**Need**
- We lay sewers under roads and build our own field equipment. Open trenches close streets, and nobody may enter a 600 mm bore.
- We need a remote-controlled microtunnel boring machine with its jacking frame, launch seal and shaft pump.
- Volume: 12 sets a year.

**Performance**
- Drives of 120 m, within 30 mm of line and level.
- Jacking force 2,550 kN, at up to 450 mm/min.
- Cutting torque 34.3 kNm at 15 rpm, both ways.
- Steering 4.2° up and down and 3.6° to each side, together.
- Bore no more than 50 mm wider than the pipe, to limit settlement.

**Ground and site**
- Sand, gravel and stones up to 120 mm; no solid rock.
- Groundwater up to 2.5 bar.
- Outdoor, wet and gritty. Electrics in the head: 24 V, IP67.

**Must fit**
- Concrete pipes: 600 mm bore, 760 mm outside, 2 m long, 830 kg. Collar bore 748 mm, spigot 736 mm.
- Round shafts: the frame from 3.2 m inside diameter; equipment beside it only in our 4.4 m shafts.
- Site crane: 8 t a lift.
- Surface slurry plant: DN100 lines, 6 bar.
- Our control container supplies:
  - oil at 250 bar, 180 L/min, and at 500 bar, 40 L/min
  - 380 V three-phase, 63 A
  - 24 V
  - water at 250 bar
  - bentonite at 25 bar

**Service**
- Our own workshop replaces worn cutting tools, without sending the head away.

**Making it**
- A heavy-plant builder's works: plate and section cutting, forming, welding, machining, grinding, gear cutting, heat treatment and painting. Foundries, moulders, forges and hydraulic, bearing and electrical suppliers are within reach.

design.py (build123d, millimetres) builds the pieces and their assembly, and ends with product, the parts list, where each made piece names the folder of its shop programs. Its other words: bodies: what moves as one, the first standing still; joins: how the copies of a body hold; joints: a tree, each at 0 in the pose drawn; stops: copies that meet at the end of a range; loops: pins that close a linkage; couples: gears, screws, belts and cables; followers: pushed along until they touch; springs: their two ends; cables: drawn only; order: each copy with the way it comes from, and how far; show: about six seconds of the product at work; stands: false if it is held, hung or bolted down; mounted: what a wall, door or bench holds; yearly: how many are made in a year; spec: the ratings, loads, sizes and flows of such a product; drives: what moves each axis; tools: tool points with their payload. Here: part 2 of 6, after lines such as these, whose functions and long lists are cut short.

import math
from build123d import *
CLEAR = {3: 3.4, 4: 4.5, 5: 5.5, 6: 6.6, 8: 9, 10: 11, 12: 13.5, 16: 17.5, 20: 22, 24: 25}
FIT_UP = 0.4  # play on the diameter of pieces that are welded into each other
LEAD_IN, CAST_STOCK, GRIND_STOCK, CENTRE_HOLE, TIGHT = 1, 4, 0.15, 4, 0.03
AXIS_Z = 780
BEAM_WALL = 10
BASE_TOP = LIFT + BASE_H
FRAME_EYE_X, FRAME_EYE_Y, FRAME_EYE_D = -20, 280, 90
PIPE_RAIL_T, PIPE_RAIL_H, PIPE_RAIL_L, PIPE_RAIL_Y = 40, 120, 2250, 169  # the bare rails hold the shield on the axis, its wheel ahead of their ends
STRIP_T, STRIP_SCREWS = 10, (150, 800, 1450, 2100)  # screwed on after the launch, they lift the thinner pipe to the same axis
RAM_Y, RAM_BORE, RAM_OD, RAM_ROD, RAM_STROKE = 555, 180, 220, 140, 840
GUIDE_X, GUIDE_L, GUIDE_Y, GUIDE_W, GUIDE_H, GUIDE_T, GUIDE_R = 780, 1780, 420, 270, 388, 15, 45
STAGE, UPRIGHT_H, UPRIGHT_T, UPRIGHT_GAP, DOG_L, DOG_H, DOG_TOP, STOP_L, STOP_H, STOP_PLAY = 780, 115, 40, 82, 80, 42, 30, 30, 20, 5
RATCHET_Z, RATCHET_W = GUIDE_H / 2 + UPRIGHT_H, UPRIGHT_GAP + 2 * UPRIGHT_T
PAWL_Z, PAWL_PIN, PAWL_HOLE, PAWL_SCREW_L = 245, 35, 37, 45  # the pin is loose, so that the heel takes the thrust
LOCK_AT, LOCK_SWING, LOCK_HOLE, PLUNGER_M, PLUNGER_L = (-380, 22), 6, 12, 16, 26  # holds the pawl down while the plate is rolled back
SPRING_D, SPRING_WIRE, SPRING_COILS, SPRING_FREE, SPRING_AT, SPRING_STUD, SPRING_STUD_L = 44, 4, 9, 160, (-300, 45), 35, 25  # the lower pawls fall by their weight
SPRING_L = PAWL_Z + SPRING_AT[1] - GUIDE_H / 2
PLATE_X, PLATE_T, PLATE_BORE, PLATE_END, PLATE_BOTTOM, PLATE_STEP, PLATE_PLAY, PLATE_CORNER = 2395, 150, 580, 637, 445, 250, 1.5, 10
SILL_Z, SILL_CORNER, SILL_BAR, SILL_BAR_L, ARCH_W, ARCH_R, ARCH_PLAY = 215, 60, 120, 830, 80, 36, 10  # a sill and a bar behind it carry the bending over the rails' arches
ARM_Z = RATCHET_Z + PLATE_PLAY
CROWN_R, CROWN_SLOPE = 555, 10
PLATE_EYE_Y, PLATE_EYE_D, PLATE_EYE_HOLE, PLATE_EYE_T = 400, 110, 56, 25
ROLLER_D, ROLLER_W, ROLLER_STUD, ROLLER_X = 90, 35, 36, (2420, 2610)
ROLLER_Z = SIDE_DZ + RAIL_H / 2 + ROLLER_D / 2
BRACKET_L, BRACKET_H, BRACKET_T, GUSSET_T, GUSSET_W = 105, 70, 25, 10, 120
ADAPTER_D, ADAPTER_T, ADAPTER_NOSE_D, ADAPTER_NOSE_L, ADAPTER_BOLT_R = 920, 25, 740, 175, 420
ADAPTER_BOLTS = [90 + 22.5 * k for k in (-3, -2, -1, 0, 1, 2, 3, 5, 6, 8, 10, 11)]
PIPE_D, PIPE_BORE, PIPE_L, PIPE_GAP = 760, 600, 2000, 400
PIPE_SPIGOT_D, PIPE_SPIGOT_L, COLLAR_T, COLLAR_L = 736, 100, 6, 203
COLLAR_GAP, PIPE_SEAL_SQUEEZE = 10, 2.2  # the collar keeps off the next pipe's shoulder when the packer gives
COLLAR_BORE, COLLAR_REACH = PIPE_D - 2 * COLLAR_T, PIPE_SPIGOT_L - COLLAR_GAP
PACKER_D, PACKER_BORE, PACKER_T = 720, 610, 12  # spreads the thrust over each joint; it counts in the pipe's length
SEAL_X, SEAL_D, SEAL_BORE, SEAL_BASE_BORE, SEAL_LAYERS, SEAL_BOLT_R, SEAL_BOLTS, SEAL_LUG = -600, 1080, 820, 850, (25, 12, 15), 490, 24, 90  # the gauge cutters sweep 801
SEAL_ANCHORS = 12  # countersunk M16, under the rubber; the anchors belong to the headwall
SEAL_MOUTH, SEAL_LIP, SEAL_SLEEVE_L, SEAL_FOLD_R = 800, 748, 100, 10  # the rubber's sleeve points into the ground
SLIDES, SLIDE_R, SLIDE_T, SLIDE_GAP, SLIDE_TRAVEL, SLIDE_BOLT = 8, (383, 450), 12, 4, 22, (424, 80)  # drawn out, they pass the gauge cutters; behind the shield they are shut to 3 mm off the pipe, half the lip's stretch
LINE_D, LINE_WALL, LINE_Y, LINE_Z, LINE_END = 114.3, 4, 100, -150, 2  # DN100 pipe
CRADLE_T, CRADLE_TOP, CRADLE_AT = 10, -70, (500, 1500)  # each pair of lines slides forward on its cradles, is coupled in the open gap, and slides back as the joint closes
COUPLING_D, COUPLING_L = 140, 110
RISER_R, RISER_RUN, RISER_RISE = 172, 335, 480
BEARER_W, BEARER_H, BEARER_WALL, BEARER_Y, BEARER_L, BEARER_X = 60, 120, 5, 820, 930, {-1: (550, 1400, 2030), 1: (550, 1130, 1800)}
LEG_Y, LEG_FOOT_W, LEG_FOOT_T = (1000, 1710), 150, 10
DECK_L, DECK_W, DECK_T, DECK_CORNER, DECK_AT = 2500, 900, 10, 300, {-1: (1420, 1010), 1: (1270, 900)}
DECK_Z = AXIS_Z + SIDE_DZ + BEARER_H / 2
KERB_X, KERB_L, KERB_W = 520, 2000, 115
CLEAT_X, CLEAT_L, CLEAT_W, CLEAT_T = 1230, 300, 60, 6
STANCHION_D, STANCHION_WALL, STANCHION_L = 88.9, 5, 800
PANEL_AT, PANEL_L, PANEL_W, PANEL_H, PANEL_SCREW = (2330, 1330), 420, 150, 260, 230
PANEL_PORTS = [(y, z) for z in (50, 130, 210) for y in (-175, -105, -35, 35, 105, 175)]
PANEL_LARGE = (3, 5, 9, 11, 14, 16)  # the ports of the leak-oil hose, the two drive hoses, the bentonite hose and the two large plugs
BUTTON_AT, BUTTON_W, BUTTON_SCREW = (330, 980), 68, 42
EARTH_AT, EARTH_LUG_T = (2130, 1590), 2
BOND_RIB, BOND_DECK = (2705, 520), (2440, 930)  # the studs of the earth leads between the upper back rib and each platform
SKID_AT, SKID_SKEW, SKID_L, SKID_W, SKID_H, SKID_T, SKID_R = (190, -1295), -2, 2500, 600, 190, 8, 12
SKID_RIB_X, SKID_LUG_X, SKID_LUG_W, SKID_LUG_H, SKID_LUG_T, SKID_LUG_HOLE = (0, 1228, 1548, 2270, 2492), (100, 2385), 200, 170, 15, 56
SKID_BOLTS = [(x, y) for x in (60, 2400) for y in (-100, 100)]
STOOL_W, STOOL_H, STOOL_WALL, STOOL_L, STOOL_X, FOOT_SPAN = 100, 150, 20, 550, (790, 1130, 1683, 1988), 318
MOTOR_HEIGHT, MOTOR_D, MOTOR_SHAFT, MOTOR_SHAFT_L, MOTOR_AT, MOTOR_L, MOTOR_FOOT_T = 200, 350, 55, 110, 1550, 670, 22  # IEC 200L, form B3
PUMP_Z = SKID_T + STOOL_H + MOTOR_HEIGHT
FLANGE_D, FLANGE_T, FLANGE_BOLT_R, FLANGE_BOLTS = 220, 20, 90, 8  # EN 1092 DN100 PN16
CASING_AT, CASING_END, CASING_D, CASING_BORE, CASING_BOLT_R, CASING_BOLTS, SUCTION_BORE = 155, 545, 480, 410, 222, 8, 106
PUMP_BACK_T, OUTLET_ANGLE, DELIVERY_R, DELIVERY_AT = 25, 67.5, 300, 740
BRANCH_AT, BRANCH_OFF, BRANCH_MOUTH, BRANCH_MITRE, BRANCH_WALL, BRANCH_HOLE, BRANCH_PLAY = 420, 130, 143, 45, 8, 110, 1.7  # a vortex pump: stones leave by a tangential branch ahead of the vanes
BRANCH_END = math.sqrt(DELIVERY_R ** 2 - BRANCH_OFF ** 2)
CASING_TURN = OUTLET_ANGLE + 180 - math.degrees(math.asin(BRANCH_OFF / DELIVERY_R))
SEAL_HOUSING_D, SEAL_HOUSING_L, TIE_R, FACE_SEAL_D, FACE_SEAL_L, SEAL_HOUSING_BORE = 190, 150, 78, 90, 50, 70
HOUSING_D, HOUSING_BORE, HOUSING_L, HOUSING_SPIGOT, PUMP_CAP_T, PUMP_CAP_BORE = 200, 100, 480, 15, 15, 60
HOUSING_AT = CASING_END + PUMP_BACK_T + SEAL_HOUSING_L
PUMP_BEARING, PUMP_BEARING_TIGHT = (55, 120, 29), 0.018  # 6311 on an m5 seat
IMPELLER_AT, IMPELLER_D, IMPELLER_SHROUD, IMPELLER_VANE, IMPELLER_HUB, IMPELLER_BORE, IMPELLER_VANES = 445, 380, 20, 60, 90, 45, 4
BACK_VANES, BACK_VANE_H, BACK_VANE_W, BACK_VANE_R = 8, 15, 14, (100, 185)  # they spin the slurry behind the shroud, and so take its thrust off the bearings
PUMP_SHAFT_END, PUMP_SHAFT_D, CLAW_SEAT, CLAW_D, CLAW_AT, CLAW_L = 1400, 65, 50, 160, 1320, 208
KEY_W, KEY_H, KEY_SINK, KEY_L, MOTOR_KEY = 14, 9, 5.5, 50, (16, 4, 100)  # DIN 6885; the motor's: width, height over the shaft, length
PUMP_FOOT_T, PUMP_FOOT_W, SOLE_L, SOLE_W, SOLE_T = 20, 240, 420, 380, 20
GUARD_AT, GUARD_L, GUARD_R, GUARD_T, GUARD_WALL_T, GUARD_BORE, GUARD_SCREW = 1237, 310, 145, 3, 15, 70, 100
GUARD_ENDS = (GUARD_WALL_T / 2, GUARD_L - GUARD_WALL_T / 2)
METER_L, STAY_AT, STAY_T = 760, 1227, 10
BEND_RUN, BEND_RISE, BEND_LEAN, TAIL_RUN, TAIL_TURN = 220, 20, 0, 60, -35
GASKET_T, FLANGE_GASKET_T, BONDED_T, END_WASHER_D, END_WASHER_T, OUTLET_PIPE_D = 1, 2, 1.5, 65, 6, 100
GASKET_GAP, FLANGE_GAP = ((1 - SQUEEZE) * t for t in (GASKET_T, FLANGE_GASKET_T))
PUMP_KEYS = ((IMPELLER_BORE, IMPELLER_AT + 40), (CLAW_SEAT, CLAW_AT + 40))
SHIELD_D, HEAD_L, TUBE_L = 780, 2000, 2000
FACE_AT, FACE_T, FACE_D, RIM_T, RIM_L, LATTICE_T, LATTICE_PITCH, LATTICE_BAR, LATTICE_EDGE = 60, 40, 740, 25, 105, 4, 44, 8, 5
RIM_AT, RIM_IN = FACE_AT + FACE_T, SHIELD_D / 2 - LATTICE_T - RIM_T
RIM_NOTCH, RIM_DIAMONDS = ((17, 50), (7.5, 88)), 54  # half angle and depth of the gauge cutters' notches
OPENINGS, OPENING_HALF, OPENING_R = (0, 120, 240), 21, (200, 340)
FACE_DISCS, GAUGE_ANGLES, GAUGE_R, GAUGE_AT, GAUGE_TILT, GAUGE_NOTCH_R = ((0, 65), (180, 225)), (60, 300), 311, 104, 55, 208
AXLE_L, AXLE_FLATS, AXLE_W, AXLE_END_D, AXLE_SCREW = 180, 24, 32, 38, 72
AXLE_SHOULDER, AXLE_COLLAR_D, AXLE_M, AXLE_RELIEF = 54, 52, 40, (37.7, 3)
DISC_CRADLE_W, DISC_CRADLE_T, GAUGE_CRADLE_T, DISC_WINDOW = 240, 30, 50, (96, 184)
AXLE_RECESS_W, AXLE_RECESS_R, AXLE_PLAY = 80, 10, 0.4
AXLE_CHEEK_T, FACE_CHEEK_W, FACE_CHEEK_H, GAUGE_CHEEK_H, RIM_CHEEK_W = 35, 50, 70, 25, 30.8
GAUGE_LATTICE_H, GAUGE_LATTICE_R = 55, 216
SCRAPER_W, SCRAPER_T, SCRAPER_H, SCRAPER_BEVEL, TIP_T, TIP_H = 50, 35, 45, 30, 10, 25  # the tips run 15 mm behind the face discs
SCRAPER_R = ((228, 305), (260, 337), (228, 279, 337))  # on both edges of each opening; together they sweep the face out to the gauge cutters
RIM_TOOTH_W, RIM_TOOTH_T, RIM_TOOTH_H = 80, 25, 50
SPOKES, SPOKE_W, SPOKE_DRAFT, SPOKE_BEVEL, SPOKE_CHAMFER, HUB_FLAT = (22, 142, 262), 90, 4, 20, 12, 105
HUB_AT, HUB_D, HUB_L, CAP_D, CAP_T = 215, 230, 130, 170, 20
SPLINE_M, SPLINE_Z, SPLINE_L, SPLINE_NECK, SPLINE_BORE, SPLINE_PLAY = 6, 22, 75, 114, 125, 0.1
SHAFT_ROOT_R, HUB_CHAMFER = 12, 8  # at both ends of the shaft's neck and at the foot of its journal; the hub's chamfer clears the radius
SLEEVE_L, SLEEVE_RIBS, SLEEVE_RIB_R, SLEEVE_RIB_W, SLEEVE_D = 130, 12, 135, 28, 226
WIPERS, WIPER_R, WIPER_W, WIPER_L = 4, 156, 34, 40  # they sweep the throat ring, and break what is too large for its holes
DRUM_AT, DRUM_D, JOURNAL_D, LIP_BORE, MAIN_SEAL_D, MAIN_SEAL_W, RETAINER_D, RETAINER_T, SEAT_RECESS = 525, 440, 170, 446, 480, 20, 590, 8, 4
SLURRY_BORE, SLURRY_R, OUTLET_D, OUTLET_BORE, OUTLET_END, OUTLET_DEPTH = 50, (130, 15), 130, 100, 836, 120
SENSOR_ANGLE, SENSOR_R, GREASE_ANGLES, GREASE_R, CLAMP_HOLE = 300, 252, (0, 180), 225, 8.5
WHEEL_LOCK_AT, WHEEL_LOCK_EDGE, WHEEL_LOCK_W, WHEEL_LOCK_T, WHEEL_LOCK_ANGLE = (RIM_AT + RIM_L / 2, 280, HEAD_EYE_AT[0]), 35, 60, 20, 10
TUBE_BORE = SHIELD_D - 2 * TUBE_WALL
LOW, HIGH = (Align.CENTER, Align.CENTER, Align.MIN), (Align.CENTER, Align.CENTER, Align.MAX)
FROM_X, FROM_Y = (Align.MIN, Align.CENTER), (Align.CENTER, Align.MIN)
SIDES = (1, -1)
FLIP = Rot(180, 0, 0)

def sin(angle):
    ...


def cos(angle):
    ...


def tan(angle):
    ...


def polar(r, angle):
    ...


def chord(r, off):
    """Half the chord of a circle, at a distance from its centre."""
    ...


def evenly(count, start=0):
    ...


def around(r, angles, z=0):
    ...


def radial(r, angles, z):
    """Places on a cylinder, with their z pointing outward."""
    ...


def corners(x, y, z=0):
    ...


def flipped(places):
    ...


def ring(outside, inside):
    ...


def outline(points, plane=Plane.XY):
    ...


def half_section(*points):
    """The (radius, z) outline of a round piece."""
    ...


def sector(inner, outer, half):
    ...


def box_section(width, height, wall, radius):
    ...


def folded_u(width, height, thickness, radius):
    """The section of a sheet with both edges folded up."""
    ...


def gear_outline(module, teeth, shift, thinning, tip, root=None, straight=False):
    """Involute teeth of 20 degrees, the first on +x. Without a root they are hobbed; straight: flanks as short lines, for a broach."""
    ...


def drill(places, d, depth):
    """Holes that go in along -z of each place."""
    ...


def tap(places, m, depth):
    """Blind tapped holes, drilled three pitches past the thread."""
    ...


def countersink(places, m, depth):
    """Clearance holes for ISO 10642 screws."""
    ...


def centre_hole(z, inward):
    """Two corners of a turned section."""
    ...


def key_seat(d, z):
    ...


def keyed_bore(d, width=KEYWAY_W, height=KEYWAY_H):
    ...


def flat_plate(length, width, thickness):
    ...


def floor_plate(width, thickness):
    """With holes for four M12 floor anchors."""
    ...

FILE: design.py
def make_pawl_pin():
    with BuildPart() as pin:
        Cylinder(PAWL_PIN / 2, RATCHET_W - 2)
        tap([Pos(0, 0, RATCHET_W / 2 - 1)], 10, 15)  # for a puller
    return pin.part


def make_pawl_spring():
    return tube(SPRING_D, SPRING_WIRE, SPRING_L)


def make_spring_stud():
    with BuildPart() as stud:
        Cylinder(SPRING_STUD / 2, SPRING_STUD_L, align=LOW)
    return stud.part


def make_index_plunger():
    with BuildPart() as plunger:
        revolve(half_section((0, 1 - UPRIGHT_T), (4.2, 1 - UPRIGHT_T), (5, 2 - UPRIGHT_T), (5, -PLUNGER_L), (PLUNGER_M / 2, -PLUNGER_L), (PLUNGER_M / 2, 0), (5, 0), (5, 18), (10, 18), (10, 28), (15.5, 35), (15.5, 41), (9, 46), (0, 47)), Axis.Z)
        with BuildSketch():
            RegularPolygon(9.5, 6, major_radius=False)
        extrude(amount=8)
    return plunger.part


# ---------------------------------------------------------------- thrust plate

def rail_arches():
    with BuildSketch() as sketch:
        with Locations(*[(side * PIPE_RAIL_Y, BASE_TOP + PIPE_RAIL_H + STRIP_T + ARCH_PLAY - AXIS_Z) for side in SIDES]):
            RectangleRounded(ARCH_W, PLATE_BOTTOM, ARCH_R, align=(Align.CENTER, Align.MAX))
    return sketch.sketch


def eye_arches():
    """The plate passes over the lifting eyes, however they are turned"""
    inner, outer = PIPE_RAIL_Y - ARCH_W / 4, FRAME_EYE_Y + FRAME_EYE_D / 2 + ARCH_PLAY
    with BuildSketch() as sketch:
        with Locations(*[(side * (inner + outer) / 2, BASE_TOP - BEAM_WALL + FRAME_EYE_D + ARCH_PLAY - AXIS_Z) for side in SIDES]):
            RectangleRounded(outer - inner, PLATE_BOTTOM, ARCH_R, align=(Align.CENTER, Align.MAX))
    return sketch.sketch


def plate_opening():
    with BuildSketch() as sketch:
        Circle(PLATE_BORE / 2)
        with Locations((0, -SILL_Z)):
            Rectangle(2 * PLATE_BORE, PLATE_BORE, align=FROM_Y, mode=Mode.INTERSECT)
        fillet(sketch.vertices().group_by(Axis.Y)[0], SILL_CORNER)
    return sketch.sketch


def plate_outline():
    waist, neck, box = GUIDE_Y - PLATE_PLAY, RAM_Y - RATCHET_W / 2 - PLATE_PLAY, PLATE_STEP
    shoulder = CROWN_R / cos(CROWN_SLOPE) - PLATE_END * tan(CROWN_SLOPE)
    with BuildSketch() as sketch:
        with BuildLine():
            CenterArc((0, 0), CROWN_R, 90 - CROWN_SLOPE, CROWN_SLOPE)
            Polyline(polar(CROWN_R, 90 - CROWN_SLOPE), (PLATE_END, shoulder), (PLATE_END, ARM_Z), (neck, ARM_Z), (neck, box), (waist, box),
                     (waist, -box), (neck, -box), (neck, -ARM_Z), (PLATE_END, -ARM_Z), (PLATE_END, -PLATE_BOTTOM), (0, -PLATE_BOTTOM))
            mirror(about=Plane.YZ)
        make_face()
        fillet([sketch.vertices().sort_by_distance(place.position)[0] for place in corners(waist, box)], PLATE_CORNER)
        with Locations(*corners(neck + 0.6 * PLATE_CORNER, ARM_Z - 0.6 * PLATE_CORNER)):
            Circle(PLATE_CORNER, mode=Mode.SUBTRACT)  # clears the ratchets' edges
        add(plate_opening(), mode=Mode.SUBTRACT)
        add(rail_arches(), mode=Mode.SUBTRACT)
        add(eye_arches(), mode=Mode.SUBTRACT)
    return sketch.sketch


def plate_hold_downs():
    return corners(RAM_Y, (ARM_Z + PLATE_BOTTOM) / 2 + 20, PLATE_T)


def make_thrust_plate():
    with BuildPart() as plate:
        extrude(plate_outline(), amount=PLATE_T, dir=(0, 0, 1))
        tap(flipped(around(ADAPTER_BOLT_R, ADAPTER_BOLTS)), 20, 50)
        tap([Location((side * PLATE_END, ROLLER_Z, ROLLER_X[0] - PLATE_X), (0, side * 90, 0)) for side in SIDES], 24, ROLLER_STUD + 6)
        drill(plate_hold_downs(), CLAMP_HOLE, PLATE_T)
    return plate.part


def make_sill_bar():
    foot, half = SILL_BAR_L / 2, SILL_BAR / 2
    with BuildPart() as bar:
        extrude(outline([(-foot, -half), (foot, -half), (foot - SILL_BAR, half), (SILL_BAR - foot, half)], Plane.XZ), amount=half, both=True)
    return bar.part


def make_lifting_lug():
    with BuildPart() as lug:
        with BuildSketch():
            Rectangle(PLATE_EYE_D, PLATE_EYE_D / 2, align=FROM_Y)
            with Locations((0, PLATE_EYE_D / 2)):
                Circle(PLATE_EYE_D / 2)
                Circle(PLATE_EYE_HOLE / 2, mode=Mode.SUBTRACT)
        extrude(amount=PLATE_EYE_T)
    return lug.part


def make_roller_bracket():
    with BuildPart() as bracket:
        add(flat_plate(BRACKET_L, BRACKET_H, BRACKET_T))
        drill([Pos(ROLLER_X[1] - PLATE_X - PLATE_T, 0, BRACKET_T)], 24, BRACKET_T)
    return bracket.part


def make_gusset():
    with BuildPart() as gusset:
        extrude(outline([(0, 0), (BRACKET_L, 0), (BRACKET_L, BRACKET_T), (0, GUSSET_W)]), amount=GUSSET_T / 2, both=True)
    return gusset.part


def make_roller_stud():
    with BuildPart() as stud:
        revolve(half_section((0, -ROLLER_STUD), (12, -ROLLER_STUD), (12, 0), (26, 0), (26, 3.5), (20, 3.5), (20, ROLLER_W + 4.5), (26, ROLLER_W + 4.5), (26, ROLLER_W + 8), (0, ROLLER_W + 8)), Axis.Z)
        with BuildSketch(Plane.XY.offset(ROLLER_W + 8)):
            RegularPolygon(15, 6, major_radius=False)
        extrude(amount=12)
    return stud.part


def make_roller():
    with BuildPart() as roller:
        extrude(Pos(0, 0, 4) * ring(ROLLER_D, 40.1), amount=ROLLER_W)
        chamfer(roller.edges().filter_by(GeomType.CIRCLE).group_by(SortBy.RADIUS)[-1], 2)
    return roller.part


def make_adapter_flange():
    with BuildPart() as flange:
        with BuildSketch():
            add(ring(ADAPTER_D, PIPE_BORE))
            with Locations((0, -PLATE_BOTTOM)):
                Rectangle(2 * GUIDE_Y - 10, ADAPTER_D, align=FROM_Y, mode=Mode.INTERSECT)
            add(rail_arches(), mode=Mode.SUBTRACT)
        extrude(amount=ADAPTER_T)
        drill(around(ADAPTER_BOLT_R, ADAPTER_BOLTS, ADAPTER_T), CLEAR[20], ADAPTER_T)
    return flange.part


def tube(d, wall, length):
    with BuildPart() as piece:
        extrude(ring(d, d - 2 * wall), amount=length)
    return piece.part


def make_adapter_nose():
    return tube(ADAPTER_NOSE_D, (ADAPTER_NOSE_D - PIPE_BORE) / 2, ADAPTER_NOSE_L)


# ---------------------------------------------------------------- pipes, slurry lines and launch seal

def make_jacking_pipe():
    seat = PIPE_L + COLLAR_REACH - COLLAR_L
    with BuildPart() as pipe:
        revolve(half_section((PIPE_BORE / 2, 0), (PIPE_SPIGOT_D / 2 - 5, 0), (PIPE_SPIGOT_D / 2, 10), (PIPE_SPIGOT_D / 2, PIPE_SPIGOT_L), (PIPE_D / 2, PIPE_SPIGOT_L),
                             (PIPE_D / 2, seat), (PIPE_D / 2 - COLLAR_T, seat), (PIPE_D / 2 - COLLAR_T, PIPE_L - PACKER_T), (PIPE_BORE / 2, PIPE_L - PACKER_T)), Axis.Z)
    return pipe.part


def make_pipe_collar():
    return tube(PIPE_D, COLLAR_T, COLLAR_L)


def make_packer():
    return plain_ring(PACKER_D, PACKER_BORE, PACKER_T)


def make_pipe_seal():
    crest = COLLAR_BORE / 2 + PIPE_SEAL_SQUEEZE
    with BuildPart() as seal:
        revolve(half_section((PIPE_SPIGOT_D / 2, 30), (PIPE_SPIGOT_D / 2 + 2, 30), (crest, 60), (crest, 66), (PIPE_SPIGOT_D / 2, 66)), Axis.Z)
    return seal.part


def make_slurry_line():
    return tube(LINE_D, LINE_WALL, PIPE_L - 2 * LINE_END)


def cradle(d):
    with BuildPart() as plate:
        with BuildSketch():
            Circle(d / 2)
            with Locations((CRADLE_TOP, 0)):
                Rectangle(d, d, align=FROM_X, mode=Mode.SUBTRACT)
            with Locations(*[(LINE_Z, side * LINE_Y) for side in SIDES]):
                Circle((LINE_D + FIT_UP) / 2, mode=Mode.SUBTRACT)
        extrude(amount=CRADLE_T)
    return plate.part


def make_pipe_cradle():
    return cradle(PIPE_BORE - 0.1)


def make_tube_cradle():
    return cradle(TUBE_BORE - 0.1)


def sleeve_coupling(bore):
    with BuildPart() as coupling:
        extrude(ring(COUPLING_D, bore), amount=COUPLING_L / 2, both=True)
        chamfer(coupling.edges().filter_by(GeomType.CIRCLE).group_by(SortBy.RADIUS)[-1], 5)
        with Locations((COUPLING_D / 2, 0, 0)):
            Box(20, 50, COUPLING_L - 30)  # the lock
        with Locations(*[Location((COUPLING_D / 2 + 3, 0, z), (90, 0, 0)) for z in (-26, 0, 26)]):
            Cylinder(6, 66)  # heads and nuts of its three screws
    return coupling.part


def make_line_coupling():
    """Slackened, it opens by 2 mm to take the next line"""
    return sleeve_coupling(LINE_D)


def make_hose_coupling():
    return sleeve_coupling(LINE_D - 2 * TIGHT)


def elbow(run, rise):
    """DN100 pipe that comes along +z and leaves along +x."""
    with BuildPart() as pipe:
        with BuildLine(Plane.XZ) as path:
            FilletPolyline((0, 0), (0, run + RISER_R), (RISER_R + rise, run + RISER_R), radius=RISER_R)
        sweep(ring(LINE_D, LINE_D - 2 * LINE_WALL), path.wire())
    return pipe.part


def make_riser():
    return elbow(RISER_RUN, RISER_RISE)


def seal_bolts(z):
    return around(SEAL_BOLT_R, evenly(SEAL_BOLTS, 180 / SEAL_BOLTS), z)


def seal_ring(bore, thickness, hole, lug=0):
    with BuildPart() as layer:
        with BuildSketch():
            add(ring(SEAL_D, bore))
            if lug:
                with Locations((SEAL_D / 2, 0)):
                    SlotOverall(1.6 * lug, lug)
                with Locations((SEAL_D / 2 + 0.3 * lug, 0)):
                    Circle(lug / 5, mode=Mode.SUBTRACT)
        extrude(amount=thickness)
        drill(seal_bolts(thickness), hole, thickness)
    return layer.part


def seal_anchors():
    return around(SEAL_BOLT_R, evenly(SEAL_ANCHORS), SEAL_LAYERS[0])


def make_seal_base():
    """It is anchored to the headwall on a bed of grout; its wider bore gives the rubber room to fold."""
    with BuildPart() as base:
        add(seal_ring(SEAL_BASE_BORE, SEAL_LAYERS[0], 16))
        countersink(seal_anchors(), 16, SEAL_LAYERS[0])
    return base.part


def seal_sleeve():
    """Radius and height of the sleeve's bore, at its mouth and at its lip."""
    return (SEAL_MOUTH / 2, SEAL_LAYERS[1]), (SEAL_LIP / 2, -SEAL_SLEEVE_L)


def make_seal_rubber():
    """Its own stretch and the groundwater press the sleeve on the pipe. It is moulded so, not folded from a flat ring"""
    (mouth, t), (lip, tip) = seal_sleeve()
    with BuildPart() as rubber:
        with BuildSketch(Plane.XZ) as wall:
            add(outline([(SEAL_D / 2, 0), (SEAL_D / 2, t), (mouth, t), (lip, tip), (lip + t, tip), (mouth + t, 0)]))
            for corner, radius in (((mouth, t), SEAL_FOLD_R + t), ((mouth + t, 0), SEAL_FOLD_R)):
                fillet(wall.vertices().sort_by_distance(corner)[0], radius)
        revolve(axis=Axis.Z)
        drill(seal_bolts(t), CLEAR[16], t)
    return rubber.part


def slide_places(z):
    return around(0, evenly(SLIDES, 180 / SLIDES), z)


def slide_bolts(z):
    return [slide * Pos(SLIDE_BOLT[0], side * SLIDE_BOLT[1]) for slide in slide_places(z) for side in SIDES]


def make_seal_clamp():
    with BuildPart() as clamp:
        add(seal_ring(SEAL_BORE, SEAL_LAYERS[2], CLEAR[16], SEAL_LUG))
        drill(slide_bolts(SEAL_LAYERS[2]), 12, SEAL_LAYERS[2])
    return clamp.part


def make_seal_slide():
    """It centres the pipe and backs the rubber, so that the water can't turn the sleeve out into the shaft."""
    half = 180 / SLIDES - math.degrees(SLIDE_GAP / 2 / SLIDE_R[0])
    with BuildPart() as slide:
        with BuildSketch():
            add(sector(*SLIDE_R, half))
            with Locations(*[(SLIDE_BOLT[0] - SLIDE_TRAVEL / 2, side * SLIDE_BOLT[1]) for side in SIDES]):
                SlotCenterToCenter(SLIDE_TRAVEL, CLEAR[12], mode=Mode.SUBTRACT)
        extrude(amount=SLIDE_T, dir=(0, 0, 1))
    return slide.part


# ---------------------------------------------------------------- platforms

def make_bearer():
    with BuildPart() as bearer:
        extrude(box_section(BEARER_W, BEARER_H, BEARER_WALL, 2 * BEARER_WALL), amount=BEARER_L)
    return bearer.part


def make_platform_leg():
    with BuildPart() as leg:
        extrude(box_section(BEARER_W, BEARER_W, BEARER_WALL, 2 * BEARER_WALL), amount=DECK_Z - BEARER_H - LEG_FOOT_T)
    return leg.part


def make_platform_foot():
    return floor_plate(LEG_FOOT_W, LEG_FOOT_T)


def deck_plate():
    with BuildPart() as deck:
        with BuildSketch() as plan:
            Rectangle(DECK_L, DECK_W, align=FROM_Y)
            chamfer(plan.vertices().group_by(Axis.Y)[-1], DECK_CORNER)
        extrude(amount=DECK_T)
    return deck.part


def pump_deck(keep):
    """Its two plates meet on the middle bearer."""
    skid = Pos(DECK_AT[-1][0], -DECK_AT[-1][1], DECK_T) * Rot(0, 0, 180) * Pos(*SKID_AT) * Rot(0, 0, SKID_SKEW)
    with BuildPart() as deck:
        add(deck_plate())
        drill([skid * Pos(*spot) for spot in SKID_BOLTS], CLEAR[16], DECK_T)
        split(bisect_by=Plane.YZ.offset(DECK_AT[-1][0] - BEARER_X[-1][1]), keep=keep)
    return deck.part


def make_pump_deck():
    return pump_deck(Keep.TOP)


def make_motor_deck():
    return pump_deck(Keep.BOTTOM)


def make_hose_deck():
    top = Pos(-DECK_AT[1][0], -DECK_AT[1][1], DECK_T)
    with BuildPart() as deck:
        add(deck_plate())
        drill([top * Pos(*PANEL_AT) * Pos(0, side * PANEL_SCREW) for side in SIDES], 6, DECK_T)
        drill([top * Pos(*BUTTON_AT) * Pos(side * BUTTON_SCREW, 0) for side in SIDES], 6, DECK_T)
        drill([top * Pos(*spot) for spot in (EARTH_AT, BOND_DECK)], 8, DECK_T)
    return deck.part


def make_earth_lug():
    """DIN 46235, 16 mm2, M8"""
    with BuildPart() as lug:
        with BuildSketch():
            with Locations((5, 0)):
                SlotOverall(28, 14)
        extrude(amount=EARTH_LUG_T)
        with Locations(Location((14, 0, 4.25), (0, 90, 0))):
            Cylinder(4.25, 22, align=LOW)
        drill([Pos(0, 0, EARTH_LUG_T)], 8.4, EARTH_LUG_T)
    return lug.part


def make_kerb_plate():
    with BuildPart() as kerb:
        add(flat_plate(KERB_L, KERB_W, DECK_T))
        drill([Pos(BOND_DECK[0] - KERB_X, DECK_AT[-1][1] - KERB_W / 2 - BOND_DECK[1], DECK_T)], 8, DECK_T)
    return kerb.part


def make_kerb_cleat():
    return flat_plate(CLEAT_L, CLEAT_W, CLEAT_T)


def make_stanchion():
    with BuildPart() as post:
        add(tube(STANCHION_D, STANCHION_WALL, STANCHION_L))
        drill(radial(STANCHION_D / 2, [0], 15), 10, 2 * STANCHION_WALL)  # drain
    return post.part


def make_connector_panel():
    with BuildPart() as panel:
        Box(PANEL_W, PANEL_L, PANEL_H, align=LOW)
        fillet(panel.edges().filter_by(Axis.Z), 10)
        Box(PANEL_W / 2, 2 * PANEL_SCREW + 24, 6, align=LOW)
        for k, (y, z) in enumerate(PANEL_PORTS):
            with Locations(Location((-PANEL_W / 2, y, z), (0, -90, 0))):
                Cylinder(24 if k in PANEL_LARGE else 14, 40, align=LOW)  # sockets, and ISO 8434-1 couplings: 30S for 250 bar, 12S (630 bar) for 500
        drill([Pos(0, side * PANEL_SCREW, 6) for side in SIDES], CLEAR[6], 6)
    return panel.part


def make_stop_button():
    with BuildPart() as station:
        Box(BUTTON_W, BUTTON_W, 55, align=LOW)
        Box(2 * BUTTON_SCREW + 16, 20, 6, align=LOW)
        revolve(half_section((0, 55), (12, 55), (12, 75), (20, 78), (20, 86), (14, 91), (0, 92)), Axis.Z)
        drill([Pos(side * BUTTON_SCREW, 0, 6) for side in SIDES], CLEAR[6], 6)
    return station.part


# ---------------------------------------------------------------- pump set

def make_skid():
    with BuildPart() as skid:
        extrude(folded_u(SKID_W, SKID_H, SKID_T, SKID_R), amount=SKID_L, dir=(1, 0, 0))
        drill([Pos(*spot, SKID_T) for spot in SKID_BOLTS], CLEAR[16], SKID_T)
    return skid.part


def make_skid_rib():
    with BuildPart() as rib:
        with BuildSketch() as plan:
            Rectangle(SKID_W - 2 * SKID_T - FIT_UP, SKID_H - SKID_T, align=FROM_Y)
            chamfer(plan.vertices().group_by(Axis.Y)[0], SKID_R + 3)
            with Locations((0, PUMP_Z - SKID_T)):
                Circle(MOTOR_HEIGHT + 20, mode=Mode.SUBTRACT)
        extrude(amount=SKID_T)
    return rib.part


def make_skid_lug():
    with BuildPart() as lug:
        with BuildSketch() as plan:
            Rectangle(SKID_LUG_W, SKID_LUG_H)
            fillet(plan.vertices().group_by(Axis.Y)[-1], SKID_LUG_HOLE / 2)
            Circle(SKID_LUG_HOLE / 2, mode=Mode.SUBTRACT)
        extrude(amount=SKID_LUG_T)
    return lug.part


def make_stool():
    with BuildPart() as stool:
        extrude(box_section(STOOL_W, STOOL_H, STOOL_WALL, STOOL_WALL + 5), amount=STOOL_L / 2, both=True)
        drill([Location((0, STOOL_H / 2, side * FOOT_SPAN / 2), (-90, 0, 0)) for side in SIDES], 16, STOOL_WALL)
    return stool.part


def make_pump_sole():
    with BuildPart() as sole:
        with BuildSketch():
            RectangleRounded(SOLE_L, SOLE_W, 20)
        extrude(amount=SOLE_T)
        drill(corners((STOOL_X[1] - STOOL_X[0]) / 2, FOOT_SPAN / 2, SOLE_T), CLEAR[16], SOLE_T)
    return sole.part


def saddle(drop, width, seat, thickness):
    """A plate that stands on -x and carries a round piece in its top."""
    with BuildPart() as plate:
        with BuildSketch():
            with Locations((-drop, 0)):
                Rectangle(drop - seat / 5, width, align=FROM_X)
            Circle(seat / 2, mode=Mode.SUBTRACT)
        extrude(amount=thickness)
    return plate.part


def make_pump_foot():
    return saddle(MOTOR_HEIGHT - SOLE_T, PUMP_FOOT_W, HOUSING_D + 0.1, PUMP_FOOT_T)


def make_pipe_stay():
    return saddle(PUMP_Z - SKID_H + DELIVERY_R * cos(OUTLET_ANGLE), 50, LINE_D + 0.1, STAY_T)

def casing_section(stock=0):
    """Outside and inside of the pump casing; stock is added to the faces that are turned."""
    length, flange, r = CASING_END - CASING_AT + stock, FLANGE_D / 2, CASING_D / 2
    outside = [(flange + stock, -stock), (flange + stock, FLANGE_T), (72, FLANGE_T + 4), (72, 80), (170, 100), (184, 140), (205, 148), (210, 200), (222, 208), (224, length - stock - 50),
               (r + stock, length - stock / 2 - 42), (r + stock, length)]
    inside = [(CASING_BORE / 2 - stock, length), (CASING_BORE / 2 - stock, length - stock - 20), (CASING_BORE / 2 - 3, length - stock - 23), (CASING_BORE / 2 - 5, 222), (156, 118), (SUCTION_BORE / 2, 98), (SUCTION_BORE / 2, -stock)]
    return outside, inside


def casing_blank(stock=0):
    outside, inside = casing_section(stock)
    with BuildPart() as casing:
        with BuildSketch(Plane.XZ) as wall:
            add(outline(outside + inside))
            for points, radius in ((outside[2:-2], 8), (inside[3:5], 30)):
                fillet([wall.vertices().sort_by_distance(p)[0] for p in points], radius)
        revolve(axis=Axis.Z)
    return casing.part


def branch_core():
    """The drafted hole that the branch is welded into, against one side."""
    with BuildPart() as core:
        with Locations(Location((0, -BRANCH_OFF, BRANCH_AT + BRANCH_PLAY - CASING_AT), (0, -90, 0))):
            Cone(BRANCH_HOLE / 2, BRANCH_HOLE / 2 - BRANCH_END * tan(1), BRANCH_END, align=LOW)
    return core.part


def make_pump_casing():
    with BuildPart() as casing:
        add(casing_blank())
        add(branch_core(), mode=Mode.SUBTRACT)  # a branch that was cast on would not swing in the lathe
        drill(around(FLANGE_BOLT_R, evenly(FLANGE_BOLTS, 22.5 - CASING_TURN), FLANGE_T + 4), 16, FLANGE_T + 4)
        tap(around(CASING_BOLT_R, evenly(CASING_BOLTS, -CASING_TURN), CASING_END - CASING_AT), 12, 24)
    return casing.part


def make_pump_back():
    with BuildPart() as plate:
        extrude(ring(CASING_D, FACE_SEAL_D + 10), amount=PUMP_BACK_T)
        drill(around(CASING_BOLT_R, evenly(CASING_BOLTS), PUMP_BACK_T), CLEAR[12], PUMP_BACK_T)
        drill(around(TIE_R, evenly(4, 22.5), PUMP_BACK_T), CLEAR[12], PUMP_BACK_T)
    return plate.part


def make_pump_gasket():
    with BuildPart() as gasket:
        extrude(ring(CASING_D, CASING_BORE), amount=GASKET_T)
        drill(around(CASING_BOLT_R, evenly(CASING_BOLTS), GASKET_T), CLEAR[12], GASKET_T)
    return gasket.part


def mitred_pipe(length, first, last):
    """Each end's cut rises toward +x and +y by two angles."""
    with BuildPart() as pipe:
        extrude(ring(OUTLET_PIPE_D, OUTLET_PIPE_D - 2 * BRANCH_WALL), amount=2 * length, both=True)
        for z, (mitre, bevel), keep in ((0, first, Keep.TOP), (length, last, Keep.BOTTOM)):
            split(bisect_by=Plane((0, 0, z), z_dir=(-tan(mitre), -tan(bevel), 1)), keep=keep)
    return pipe.part


def make_pump_branch():
    return mitred_pipe(BRANCH_END - BRANCH_MOUTH, (0, BRANCH_MITRE), (-BRANCH_MITRE, 0))


def make_outlet_pipe():
    return mitred_pipe(DELIVERY_AT - BRANCH_AT + GASKET_GAP, (BRANCH_MITRE, 0), (0, 0))


def flange(bore, hole, thickness=FLANGE_T):
    with BuildPart() as plate:
        extrude(ring(FLANGE_D, bore), amount=thickness)
        drill(around(FLANGE_BOLT_R, evenly(FLANGE_BOLTS, 22.5), thickness), hole, thickness)
    return plate.part


def make_flange_gasket():
    return flange(115, 18, FLANGE_GASKET_T)


def make_bonded_seal():
    return tube(18, 2.65, BONDED_T)


def make_delivery_flange():
    return flange(OUTLET_BORE - 10, 16)


def make_suction_flange():
    return flange(LINE_D + FIT_UP, 18)


def make_suction_bend():
    return elbow(BEND_RUN, BEND_RISE)


def make_hose_tail():
    return elbow(BEND_RISE, TAIL_RUN)


def make_flow_meter():
    r, t = LINE_D / 2, FLANGE_T
    with BuildPart() as meter:
        revolve(half_section((50, 0), (FLANGE_D / 2, 0), (FLANGE_D / 2, t), (r + 8, t), (r + 8, 170), (85, 180), (85, 290), (r + 8, 300), (r, 310), (r, STAY_AT - DELIVERY_AT + 10), (82, STAY_AT - DELIVERY_AT + 20),
                             (82, 640), (r + 8, 650), (r + 8, METER_L - 60), (r, METER_L - 60), (r, METER_L), (50, METER_L)), Axis.Z)
        with Locations((80, 0, 235)):
            Box(60, 70, 80)
        drill(around(FLANGE_BOLT_R, evenly(FLANGE_BOLTS, 22.5), t), 18, t)
    return meter.part


def make_seal_housing():
    r, seat, spigot = SEAL_HOUSING_D / 2, FACE_SEAL_D / 2, PUMP_BEARING[1] / 2 - 0.03
    nose = seat + 4.9
    with BuildPart() as housing:
        revolve(half_section((seat, -10), (nose - LEAD_IN, -10), (nose, LEAD_IN - 10), (nose, 0), (r, 0), (r, SEAL_HOUSING_L), (spigot, SEAL_HOUSING_L), (spigot, SEAL_HOUSING_L + HOUSING_SPIGOT - LEAD_IN),
                             (spigot - LEAD_IN, SEAL_HOUSING_L + HOUSING_SPIGOT), (HOUSING_BORE / 2 + 2, SEAL_HOUSING_L + HOUSING_SPIGOT), (HOUSING_BORE / 2 + 2, SEAL_HOUSING_L), (SEAL_HOUSING_BORE / 2, SEAL_HOUSING_L),
                             (SEAL_HOUSING_BORE / 2, FACE_SEAL_L - 10), (seat, FACE_SEAL_L - 10)), Axis.Z)
        drill(around(TIE_R, evenly(4, 22.5), SEAL_HOUSING_L), CLEAR[12], SEAL_HOUSING_L)
        drill(radial(r, [180], SEAL_HOUSING_L - 40), 10, r - PUMP_BEARING[0] / 2)  # a leaking seal drips here, ahead of the bearing
    return housing.part


def make_bearing_housing():
    r, seat, deep = HOUSING_D / 2, PUMP_BEARING[1] / 2, HOUSING_SPIGOT + PUMP_BEARING[2] + 1
    with BuildPart() as housing:
        revolve(half_section((seat + LEAD_IN, 0), (r, 0), (r, HOUSING_L), (seat + LEAD_IN, HOUSING_L), (seat, HOUSING_L - LEAD_IN), (seat, HOUSING_L - deep), (HOUSING_BORE / 2, HOUSING_L - deep),
                             (HOUSING_BORE / 2, deep), (seat, deep), (seat, LEAD_IN)), Axis.Z)
        tap(flipped(around(TIE_R, evenly(4, 22.5))) + around(TIE_R, evenly(4, 22.5), HOUSING_L), 12, 30)
    return housing.part


def make_bearing_cap():
    """Its collar covers the shaft as far as the guard."""
    spigot, deep, collar = PUMP_BEARING[1] / 2 - 0.03, HOUSING_SPIGOT - 0.5, GUARD_AT - 3 - HOUSING_AT - HOUSING_L
    with BuildPart() as cap:
        revolve(half_section((PUMP_CAP_BORE / 2, 0), (HOUSING_BORE / 2 + 2, 0), (HOUSING_BORE / 2 + 2, -deep), (spigot - LEAD_IN, -deep), (spigot, LEAD_IN - deep), (spigot, 0), (SEAL_HOUSING_D / 2, 0),
                             (SEAL_HOUSING_D / 2, PUMP_CAP_T), (PUMP_CAP_BORE / 2 + 12, PUMP_CAP_T), (PUMP_CAP_BORE / 2 + 12, collar), (PUMP_CAP_BORE / 2, collar)), Axis.Z)
        drill(around(TIE_R, evenly(4, 22.5), PUMP_CAP_T), CLEAR[12], PUMP_CAP_T)
    return cap.part


def make_pump_shaft():
    seat, journal, r, claw = IMPELLER_BORE / 2 - 0.015, (PUMP_BEARING[0] + PUMP_BEARING_TIGHT) / 2, PUMP_SHAFT_D / 2, (CLAW_SEAT + TIGHT) / 2
    front, rear = HOUSING_AT + HOUSING_SPIGOT + PUMP_BEARING[2], HOUSING_AT + HOUSING_L - HOUSING_SPIGOT - PUMP_BEARING[2]
    hub = IMPELLER_AT + IMPELLER_VANE + IMPELLER_SHROUD + BACK_VANE_H
    with BuildPart() as shaft:
        revolve(half_section((0, IMPELLER_AT + 1), (seat - LEAD_IN, IMPELLER_AT + 1), (seat, IMPELLER_AT + 2), (seat, hub), (journal - LEAD_IN, hub), (journal, hub + LEAD_IN), (journal, front), (r, front), (r, rear), (journal, rear),
                             (journal, CLAW_AT - LEAD_IN), (journal - LEAD_IN, CLAW_AT), (claw, CLAW_AT), (claw, PUMP_SHAFT_END - LEAD_IN), (claw - LEAD_IN, PUMP_SHAFT_END), *centre_hole(PUMP_SHAFT_END, -1)[::-1]), Axis.Z)
        for d, z in PUMP_KEYS:
            extrude(key_seat(d, z), amount=KEY_H, mode=Mode.SUBTRACT)
        tap([Pos(0, 0, IMPELLER_AT + 1) * FLIP], 12, 28)
    return shaft.part


def impeller_blank(stock=CAST_STOCK):
    """An open, recessed impeller: vanes up, back vanes down."""
    inner, outer = BACK_VANE_R
    with BuildPart() as impeller:
        Cone(IMPELLER_D / 2 + stock, IMPELLER_D / 2 + stock - 1, IMPELLER_SHROUD, align=LOW)
        Cone(IMPELLER_HUB / 2 + 4, IMPELLER_HUB / 2, IMPELLER_SHROUD + IMPELLER_VANE + stock, align=LOW)
        with BuildSketch():
            Circle(IMPELLER_HUB / 2)
            with PolarLocations((inner + outer) / 2, BACK_VANES, start_angle=180 / BACK_VANES):
                SlotOverall(outer - inner, BACK_VANE_W)
        extrude(amount=-BACK_VANE_H - stock, taper=2)
        with BuildSketch(Plane.XY.offset(IMPELLER_SHROUD)):
            with PolarLocations(105, IMPELLER_VANES, start_angle=45):
                SlotOverall(158, 22, rotation=-12)
        extrude(amount=IMPELLER_VANE - 5, taper=2)
        roots = impeller.edges().filter_by_position(Axis.Z, 0, IMPELLER_SHROUD).filter_by(lambda edge: edge.length < IMPELLER_D)
        fillet([edge for edge in roots if edge.bounding_box().size.Z < 0.01], 3)
    return impeller.part


def make_impeller():
    length = BACK_VANE_H + IMPELLER_SHROUD + IMPELLER_VANE
    with BuildPart() as impeller:
        add(impeller_blank())
        with Locations((0, 0, -BACK_VANE_H)):
            Cylinder(IMPELLER_D / 2, length, align=LOW, mode=Mode.INTERSECT)
        extrude(Pos(0, 0, -BACK_VANE_H) * keyed_bore(IMPELLER_BORE), amount=length, mode=Mode.SUBTRACT)
    return impeller.part


def make_end_washer():
    with BuildPart() as washer:
        extrude(ring(END_WASHER_D, CLEAR[12]), amount=END_WASHER_T)
    return washer.part


def make_pump_bearing_inner():
    bore, _, width = PUMP_BEARING
    with BuildPart() as race:
        extrude(ring(bore + 20, bore), amount=width)
        with Locations((0, 0, width / 2)):
            with PolarLocations(43.5, 8):
                Sphere(10)
    return race.part


def make_pump_bearing_outer():
    _, outside, width = PUMP_BEARING
    with BuildPart() as race:
        extrude(ring(outside, outside - 20), amount=width)
        with Locations((0, 0, width / 2)):
            Torus(43.5, 10.05, mode=Mode.SUBTRACT)
    return race.part


def make_seal_seat():
    return tube(FACE_SEAL_D + 2 * TIGHT, 16, FACE_SEAL_L / 2)


def make_seal_face():
    return tube(FACE_SEAL_D - 8, (FACE_SEAL_D - 8 - PUMP_BEARING[0]) / 2, FACE_SEAL_L / 2)


def make_claw_coupling():
    hub = PUMP_SHAFT_END - CLAW_AT
    with BuildPart() as coupling:
        revolve(half_section((0, 0), (50, 0), (50, hub), (CLAW_D / 2, hub), (CLAW_D / 2, hub + 45), (50, hub + 45), (50, CLAW_L), (0, CLAW_L)), Axis.Z)
        extrude(keyed_bore(CLAW_SEAT), amount=hub + 2, mode=Mode.SUBTRACT)
        extrude(Pos(0, 0, CLAW_L) * keyed_bore(MOTOR_SHAFT, MOTOR_KEY[0] + 0.04, MOTOR_KEY[1] + 0.3), amount=MOTOR_AT - MOTOR_SHAFT_L - 2 - CLAW_AT - CLAW_L, mode=Mode.SUBTRACT)
    return coupling.part


def make_coupling_guard():
    drop, r = PUMP_Z - SKID_T, GUARD_R - GUARD_T
    with BuildPart() as guard:
        with BuildSketch():
            add(sector(r, GUARD_R, 90))
            with Locations(*[(-drop, side * (r + GUARD_T / 2)) for side in SIDES]):
                Rectangle(drop, GUARD_T, align=FROM_X)
        extrude(amount=GUARD_L, dir=(0, 0, 1))
        drill([Pos(0, 0, z) * place for z in GUARD_ENDS for place in guard_screws(GUARD_R)], CLEAR[6], GUARD_T)
    return guard.part


def guard_screws(y):
    return [Location((-GUARD_SCREW, side * y, 0), (-90 * side, 0, 0)) for side in SIDES]


def make_guard_end():
    with BuildPart() as end:
        extrude(sector(GUARD_BORE / 2, GUARD_R - GUARD_T - 0.05, 90), amount=GUARD_T / 2, both=True)
    return end.part


def guard_wall_outline():
    with BuildSketch() as sketch:
        with Locations((-1, 0)):
            Rectangle(PUMP_Z - SKID_T - 1, 2 * (GUARD_R - GUARD_T) - FIT_UP, align=(Align.MAX, Align.CENTER))
        Circle(GUARD_BORE / 2, mode=Mode.SUBTRACT)
    return sketch.sketch


def make_guard_wall():
    with BuildPart() as wall:
        extrude(guard_wall_outline(), amount=GUARD_WALL_T / 2, both=True)
        tap(guard_screws(GUARD_R - GUARD_T - FIT_UP / 2), 6, 16)
    return wall.part


def make_pump_motor():
    """z runs back from the shaft's shoulder, x is up."""
    r, feet = MOTOR_D / 2, [x - MOTOR_AT for x in STOOL_X[2:]]
    with BuildPart() as motor:
        revolve(half_section((MOTOR_SHAFT / 2 + 3, 8), (70, 8), (r - 30, 25), (r, 55), (r - 12, 90), (r - 12, 480), (r + 15, 480), (r + 15, MOTOR_L - 40), (r - 20, MOTOR_L), (0, MOTOR_L), (0, 520), (MOTOR_SHAFT / 2 + 3, 520)), Axis.Z)
        with Locations(*around(r, [a for a in evenly(30) if not 135 < a < 225], 280)):
            Box(32, 6, 380)
        with Locations((r + 25, 0, 390)):
            Box(90, 170, 170)  # terminal box
        with Locations((r + 66, 0, 390)):
            Box(12, 178, 178)  # its lid
        with Locations(*[Location((r + 72, 0, 390), (0, 90, 0)) * place for place in corners(76, 76)]):
            Cylinder(6, 5, align=LOW)
        with Locations(Location((r, 0, 230), (0, 90, 0))):
            Cylinder(18, 44)
        with Locations(Location((r + 43, 0, 230), (90, 0, 0))):
            Torus(24, 7)  # lifting eye
        with Locations(*[(MOTOR_FOOT_T / 2 - MOTOR_HEIGHT, side * (FOOT_SPAN / 2 - 20), sum(feet) / 2) for side in SIDES]):
            Box(MOTOR_FOOT_T, 110, feet[1] - feet[0] + 70)
        with Locations(*[(45 - MOTOR_HEIGHT, side * 100, sum(feet) / 2) for side in SIDES]):
            Box(90, 30, feet[1] - feet[0] + 70)
        drill([Location((MOTOR_FOOT_T - MOTOR_HEIGHT, side * FOOT_SPAN / 2, z), (0, 90, 0)) for side in SIDES for z in feet], 18.5, MOTOR_FOOT_T)
    return motor.part


def make_pump_rotor():
    with BuildPart() as rotor:
        revolve(half_section((0, -MOTOR_SHAFT_L), ((MOTOR_SHAFT + TIGHT) / 2, -MOTOR_SHAFT_L), ((MOTOR_SHAFT + TIGHT) / 2, 0), (MOTOR_SHAFT / 2 + 2.9, 0), (MOTOR_SHAFT / 2 + 2.9, 519.8), (0, 519.8)), Axis.Z)
        with BuildSketch(Plane.YZ):
            with Locations((0, -MOTOR_SHAFT_L / 2)):
                SlotOverall(MOTOR_KEY[2], MOTOR_KEY[0], rotation=90)
        extrude(amount=MOTOR_SHAFT / 2 + MOTOR_KEY[1])
    return rotor.part


# ---------------------------------------------------------------- cutting wheel

def scraper_places():
    """Each scraper's foot, on the edge of an opening; its +y points away from the opening."""
    return [Rot(0, 0, a + side * OPENING_HALF) * Pos(r, side * SCRAPER_T / 2, FACE_AT) * (Rot(0, 180, 0) if side > 0 else FLIP) for a, radii in zip(OPENINGS, SCRAPER_R) for side in SIDES for r in radii]


def face_outline(edge=0, notch=GAUGE_NOTCH_R):
    """edge: how far it keeps back from the plate's edges; notch: where the gauge cradles' notches begin."""
    inner, outer = OPENING_R
    with BuildSketch() as sketch:
        Circle(FACE_D / 2 - edge)
        for a in OPENINGS:
            add(sector(inner - edge, outer + edge, OPENING_HALF + math.degrees(edge / inner)), rotation=a, mode=Mode.SUBTRACT)
        with Locations(*around(notch - edge, GAUGE_ANGLES)):
            Rectangle(FACE_D / 2, DISC_CRADLE_W + 0.1 + 2 * edge, align=FROM_X, mode=Mode.SUBTRACT)
        with Locations(*[Rot(0, 0, a) * Pos(r, 0) for a, r in FACE_DISCS]):
            for length, width in (DISC_WINDOW, (AXLE_L + FIT_UP, AXLE_W + AXLE_PLAY + 2 * FACE_CHEEK_W + FIT_UP / 2)):
                Rectangle(length + 2 * edge, width + 2 * edge, mode=Mode.SUBTRACT)
    return sketch.sketch


def make_face_plate():
    with BuildPart() as plate:
        extrude(face_outline(), amount=FACE_T, dir=(0, 0, 1))
    return plate.part


def lattice_outline(edge=0):
    with BuildSketch() as sketch:
        add(face_outline(edge, GAUGE_LATTICE_R))
        with Locations(*[Rot(0, 0, a + side * OPENING_HALF) * Pos(r, side * SCRAPER_T / 2) for a, radii in zip(OPENINGS, SCRAPER_R) for side in SIDES for r in radii]):
            Rectangle(SCRAPER_W + 2 + 2 * edge, SCRAPER_T + 2 + 2 * edge, mode=Mode.SUBTRACT)
        with Locations(*around(GAUGE_LATTICE_R - edge, GAUGE_ANGLES)):
            Rectangle(FACE_D / 2, DISC_CRADLE_W + 3 + 2 * edge, align=FROM_X, mode=Mode.SUBTRACT)
    return sketch.sketch


def wear_grid(plan):
    step, count = LATTICE_PITCH / 2, int(FACE_D / LATTICE_PITCH) + 1
    blank, field, mesh = plan().face(), plan(LATTICE_EDGE), outline([polar(step - LATTICE_BAR * cos(45), a) for a in evenly(4)]).face()
    grid = Sketch([Pos(i * step, j * step) * mesh for i in range(-count, count + 1) for j in range(-count, count + 1) if (i + j) % 2 == 0])
    meshes = [face.outer_wire() for face in (field - (field - grid)).faces() if face.area > 0.8 * LATTICE_T * face.outer_wire().length and min(edge.length for edge in face.edges()) > 1]
    with BuildPart() as lattice:
        with BuildSketch():
            add(Face(blank.outer_wire(), [*blank.inner_wires(), *meshes]))
        extrude(amount=LATTICE_T)
    return lattice.part


def make_face_lattice():
    return wear_grid(lattice_outline)


def gauge_lattice_outline(edge=0):
    with BuildSketch() as sketch:
        Rectangle(GAUGE_LATTICE_H - 2 * edge, DISC_CRADLE_W - 2 * edge)
        with Locations((GAUGE_LATTICE_H / 2 - GAUGE_CHEEK_H - edge, 0)):
            Rectangle(GAUGE_LATTICE_H, AXLE_W + 2 + 2 * edge, align=FROM_X, mode=Mode.SUBTRACT)
    return sketch.sketch


def make_gauge_lattice():
    """It covers the end of a gauge cradle that stands out of the face."""
    return wear_grid(gauge_lattice_outline)


def notched_band(inner, thickness):
    with BuildPart() as band:
        extrude(ring(2 * (inner + thickness), 2 * inner), amount=RIM_L)
        for a in GAUGE_ANGLES:
            for half, depth in RIM_NOTCH:
                extrude(Rot(0, 0, a) * sector(inner - 5, inner + thickness + 5, half), amount=depth, dir=(0, 0, 1), mode=Mode.SUBTRACT)
    return band.part


def make_wheel_rim():
    with BuildPart() as rim:
        add(notched_band(RIM_IN, RIM_T))
        drill(radial(RIM_IN + RIM_T, [0], WHEEL_LOCK_AT[0] - RIM_AT), 24, RIM_T + 2)
    return rim.part


def rim_diamonds():
    """Angle and height of each mesh of the rim's lattice, and its two half diagonals."""
    step = 360 / RIM_DIAMONDS
    spots = [(step * (k + (row + 1) % 2 / 2), RIM_L * (row + 1) / 4) for row in range(3) for k in range(RIM_DIAMONDS)]
    spots = [(a, z) for a, z in spots if a > 0 and all(abs(a - g) > RIM_NOTCH[0][0] + step / 2 for g in GAUGE_ANGLES)]
    return spots, (LATTICE_PITCH / 2 - LATTICE_BAR * cos(45), RIM_L / 4 - LATTICE_BAR * cos(45))


def make_rim_lattice():
    spots, (wide, high) = rim_diamonds()
    mesh = Solid.extrude(outline([(high, 0), (0, wide), (-high, 0), (0, -wide)]).face(), (0, 0, 3 * LATTICE_T))
    with BuildPart() as lattice:
        add(notched_band(RIM_IN + RIM_T, LATTICE_T))
        with Locations(*[radial(RIM_IN + RIM_T - LATTICE_T, [a], z)[0] for a, z in spots]):
            add(mesh, mode=Mode.SUBTRACT)
        drill(radial(SHIELD_D / 2, [0], WHEEL_LOCK_AT[0] - RIM_AT), CLEAR[24], 2 * LATTICE_T)
    return lattice.part


def chisel(width, thickness, height):
    """A bar whose top is bevelled down toward +y."""
    half = thickness / 2
    with BuildPart() as tooth:
        extrude(outline([(-half, 0), (half, 0), (half, height - thickness * tan(SCRAPER_BEVEL)), (-half, height)], Plane.YZ), amount=width / 2, both=True)
    return tooth.part


def tip_seat():
    return Pos(0, (TIP_T - SCRAPER_T) / 2, SCRAPER_H - TIP_H)


def make_scraper():
    """The tip stands on a ledge, so that the braze carries no thrust."""
    with BuildPart() as scraper:
        add(chisel(SCRAPER_W, SCRAPER_T, SCRAPER_H))
        with Locations(tip_seat()):
            Box(SCRAPER_W, TIP_T, TIP_H, align=LOW, mode=Mode.SUBTRACT)
    return scraper.part


def make_carbide_tip():
    return chisel(SCRAPER_W, TIP_T, TIP_H)


def make_rim_tooth():
    return chisel(RIM_TOOTH_W, RIM_TOOTH_T, RIM_TOOTH_H)


def spoke_blank():
    """x is the radius and y the station; the edges are drafted from the middle and chamfered, and the root is bevelled for its welds."""
    hub, rim, back, land = HUB_FLAT - CAST_STOCK, RIM_IN - 0.2, HUB_AT + HUB_L, SPOKE_W / 2 - SPOKE_BEVEL
    with BuildPart() as spoke:
        extrude(outline([(hub, back), (hub, HUB_AT), (170, HUB_AT), (255, 150), (285, RIM_AT), (rim, RIM_AT), (rim, RIM_AT + RIM_L - 15), (305, RIM_AT + RIM_L), (272, 255), (205, back)]),
                amount=SPOKE_W / 2, both=True, taper=SPOKE_DRAFT)
        chamfer(spoke.faces().filter_by(Axis.Z).edges(), SPOKE_CHAMFER)
        for side in SIDES:
            split(bisect_by=Plane((HUB_FLAT, 0, side * land), z_dir=(1, 0, -side)))
    return spoke.part


def make_spoke():
    with BuildPart() as spoke:
        add(spoke_blank())
        split(bisect_by=Plane.YZ.offset(HUB_FLAT))
    return spoke.part


def spline_bore():
    r = SPLINE_M * SPLINE_Z / 2
    return gear_outline(SPLINE_M, SPLINE_Z, 0, -0.2, r + SPLINE_M + 0.5, SPLINE_BORE / 2, straight=True)


def make_wheel_hub():
    with BuildPart() as hub:
        Cylinder(HUB_D / 2, HUB_L, align=LOW)
        extrude(spline_bore(), amount=HUB_L, mode=Mode.SUBTRACT)
        with Locations((0, 0, HUB_L)):
            Cone(SPLINE_BORE / 2 - LEAD_IN, SPLINE_BORE / 2 + HUB_CHAMFER, HUB_CHAMFER + LEAD_IN, align=HIGH, mode=Mode.SUBTRACT)
        with Locations(*around(HUB_FLAT, SPOKES)):
            Box(HUB_D, HUB_D, HUB_L, align=(Align.MIN, Align.CENTER, Align.MIN), mode=Mode.SUBTRACT)
    return hub.part


def sleeve_blank(stock=0):
    with BuildPart() as sleeve:
        with BuildSketch(Plane.XY.offset(-stock)):
            Circle(SLEEVE_D / 2)
            with PolarLocations(SLEEVE_RIB_R - SLEEVE_RIB_W, SLEEVE_RIBS):
                SlotOverall(2 * SLEEVE_RIB_W, SLEEVE_RIB_W)
        extrude(amount=SLEEVE_L + 2 * stock, taper=1.2)
        with BuildSketch(Plane.XY.offset(-stock)):
            with PolarLocations(WIPER_R - WIPER_W, WIPERS):
                SlotOverall(2 * WIPER_W, WIPER_W)
        extrude(amount=WIPER_L + stock, taper=1.2)
    return sleeve.part


def make_crusher_sleeve():
    with BuildPart() as sleeve:
        add(sleeve_blank(CAST_STOCK))
        Box(2 * SLEEVE_D, 2 * SLEEVE_D, SLEEVE_L, align=LOW, mode=Mode.INTERSECT)
        Hole(JOURNAL_D / 2 + 0.1)
    return sleeve.part


def make_wheel_cap():
    with BuildPart() as cap:
        extrude(ring(CAP_D, CLEAR[20]), amount=CAP_T)
    return cap.part


def axle_recess():
    """Its ends take the axle's end thrust, from the collar and from the nut."""
    with BuildSketch() as sketch:
        RectangleRounded(2 * AXLE_SHOULDER + AXLE_PLAY, AXLE_RECESS_W, AXLE_RECESS_R)
    return sketch.sketch


def disc_cradle_outline():
    with BuildSketch() as sketch:
        Rectangle(AXLE_L, DISC_CRADLE_W)
        Rectangle(*DISC_WINDOW, mode=Mode.SUBTRACT)
    return sketch.sketch


def gauge_cradle_outline():
    """Its rear edge follows the rim's bore and is welded to it."""
    wide, seat = DISC_CRADLE_W / 2, GAUGE_R - AXLE_FLATS / 2 * sin(GAUGE_TILT)
    corner, crown = ((chord(RIM_IN - FIT_UP, y) - seat) / cos(GAUGE_TILT) for y in (wide, 0))
    with BuildSketch() as sketch:
        with BuildLine():
            Polyline((corner, wide), (-AXLE_L / 2, wide), (-AXLE_L / 2, -wide), (corner, -wide))
            ThreePointArc((corner, -wide), (crown, 0), (corner, wide))
        make_face()
        Rectangle(*DISC_WINDOW, mode=Mode.SUBTRACT)
    return sketch.sketch


def make_disc_cradle():
    with BuildPart() as plate:
        extrude(disc_cradle_outline(), amount=DISC_CRADLE_T)
        extrude(axle_recess(), amount=DISC_CRADLE_T, mode=Mode.SUBTRACT)
        drill(around(AXLE_SCREW, (0, 180), DISC_CRADLE_T), 12, DISC_CRADLE_T)
    return plate.part


def make_gauge_cradle():
    with BuildPart() as plate:
        extrude(gauge_cradle_outline(), amount=GAUGE_CRADLE_T, dir=(0, 0, 1))
        extrude(axle_recess(), amount=GAUGE_CRADLE_T, mode=Mode.SUBTRACT)
        tap(around(AXLE_SCREW, (0, 180), GAUGE_CRADLE_T), 12, DISC_CRADLE_T)
    return plate.part


def make_face_cheek():
    """A pair holds each end of a face disc's axle against the rolling force; their edges break the core and the ring between the discs."""
    return chisel(FACE_CHEEK_W, AXLE_CHEEK_T, FACE_CHEEK_H)


def make_gauge_cheek():
    """A pair holds the front end of a gauge disc's axle. All cheeks are welded against a dummy axle."""
    return flat_plate((DISC_CRADLE_W - AXLE_W - AXLE_PLAY) / 2, AXLE_CHEEK_T, GAUGE_CHEEK_H)


def make_rim_cheek():
    """A pair holds the rear end of a gauge disc's axle, in the rim's notch."""
    return flat_plate(RIM_CHEEK_W, AXLE_CHEEK_T, GAUGE_CHEEK_H)
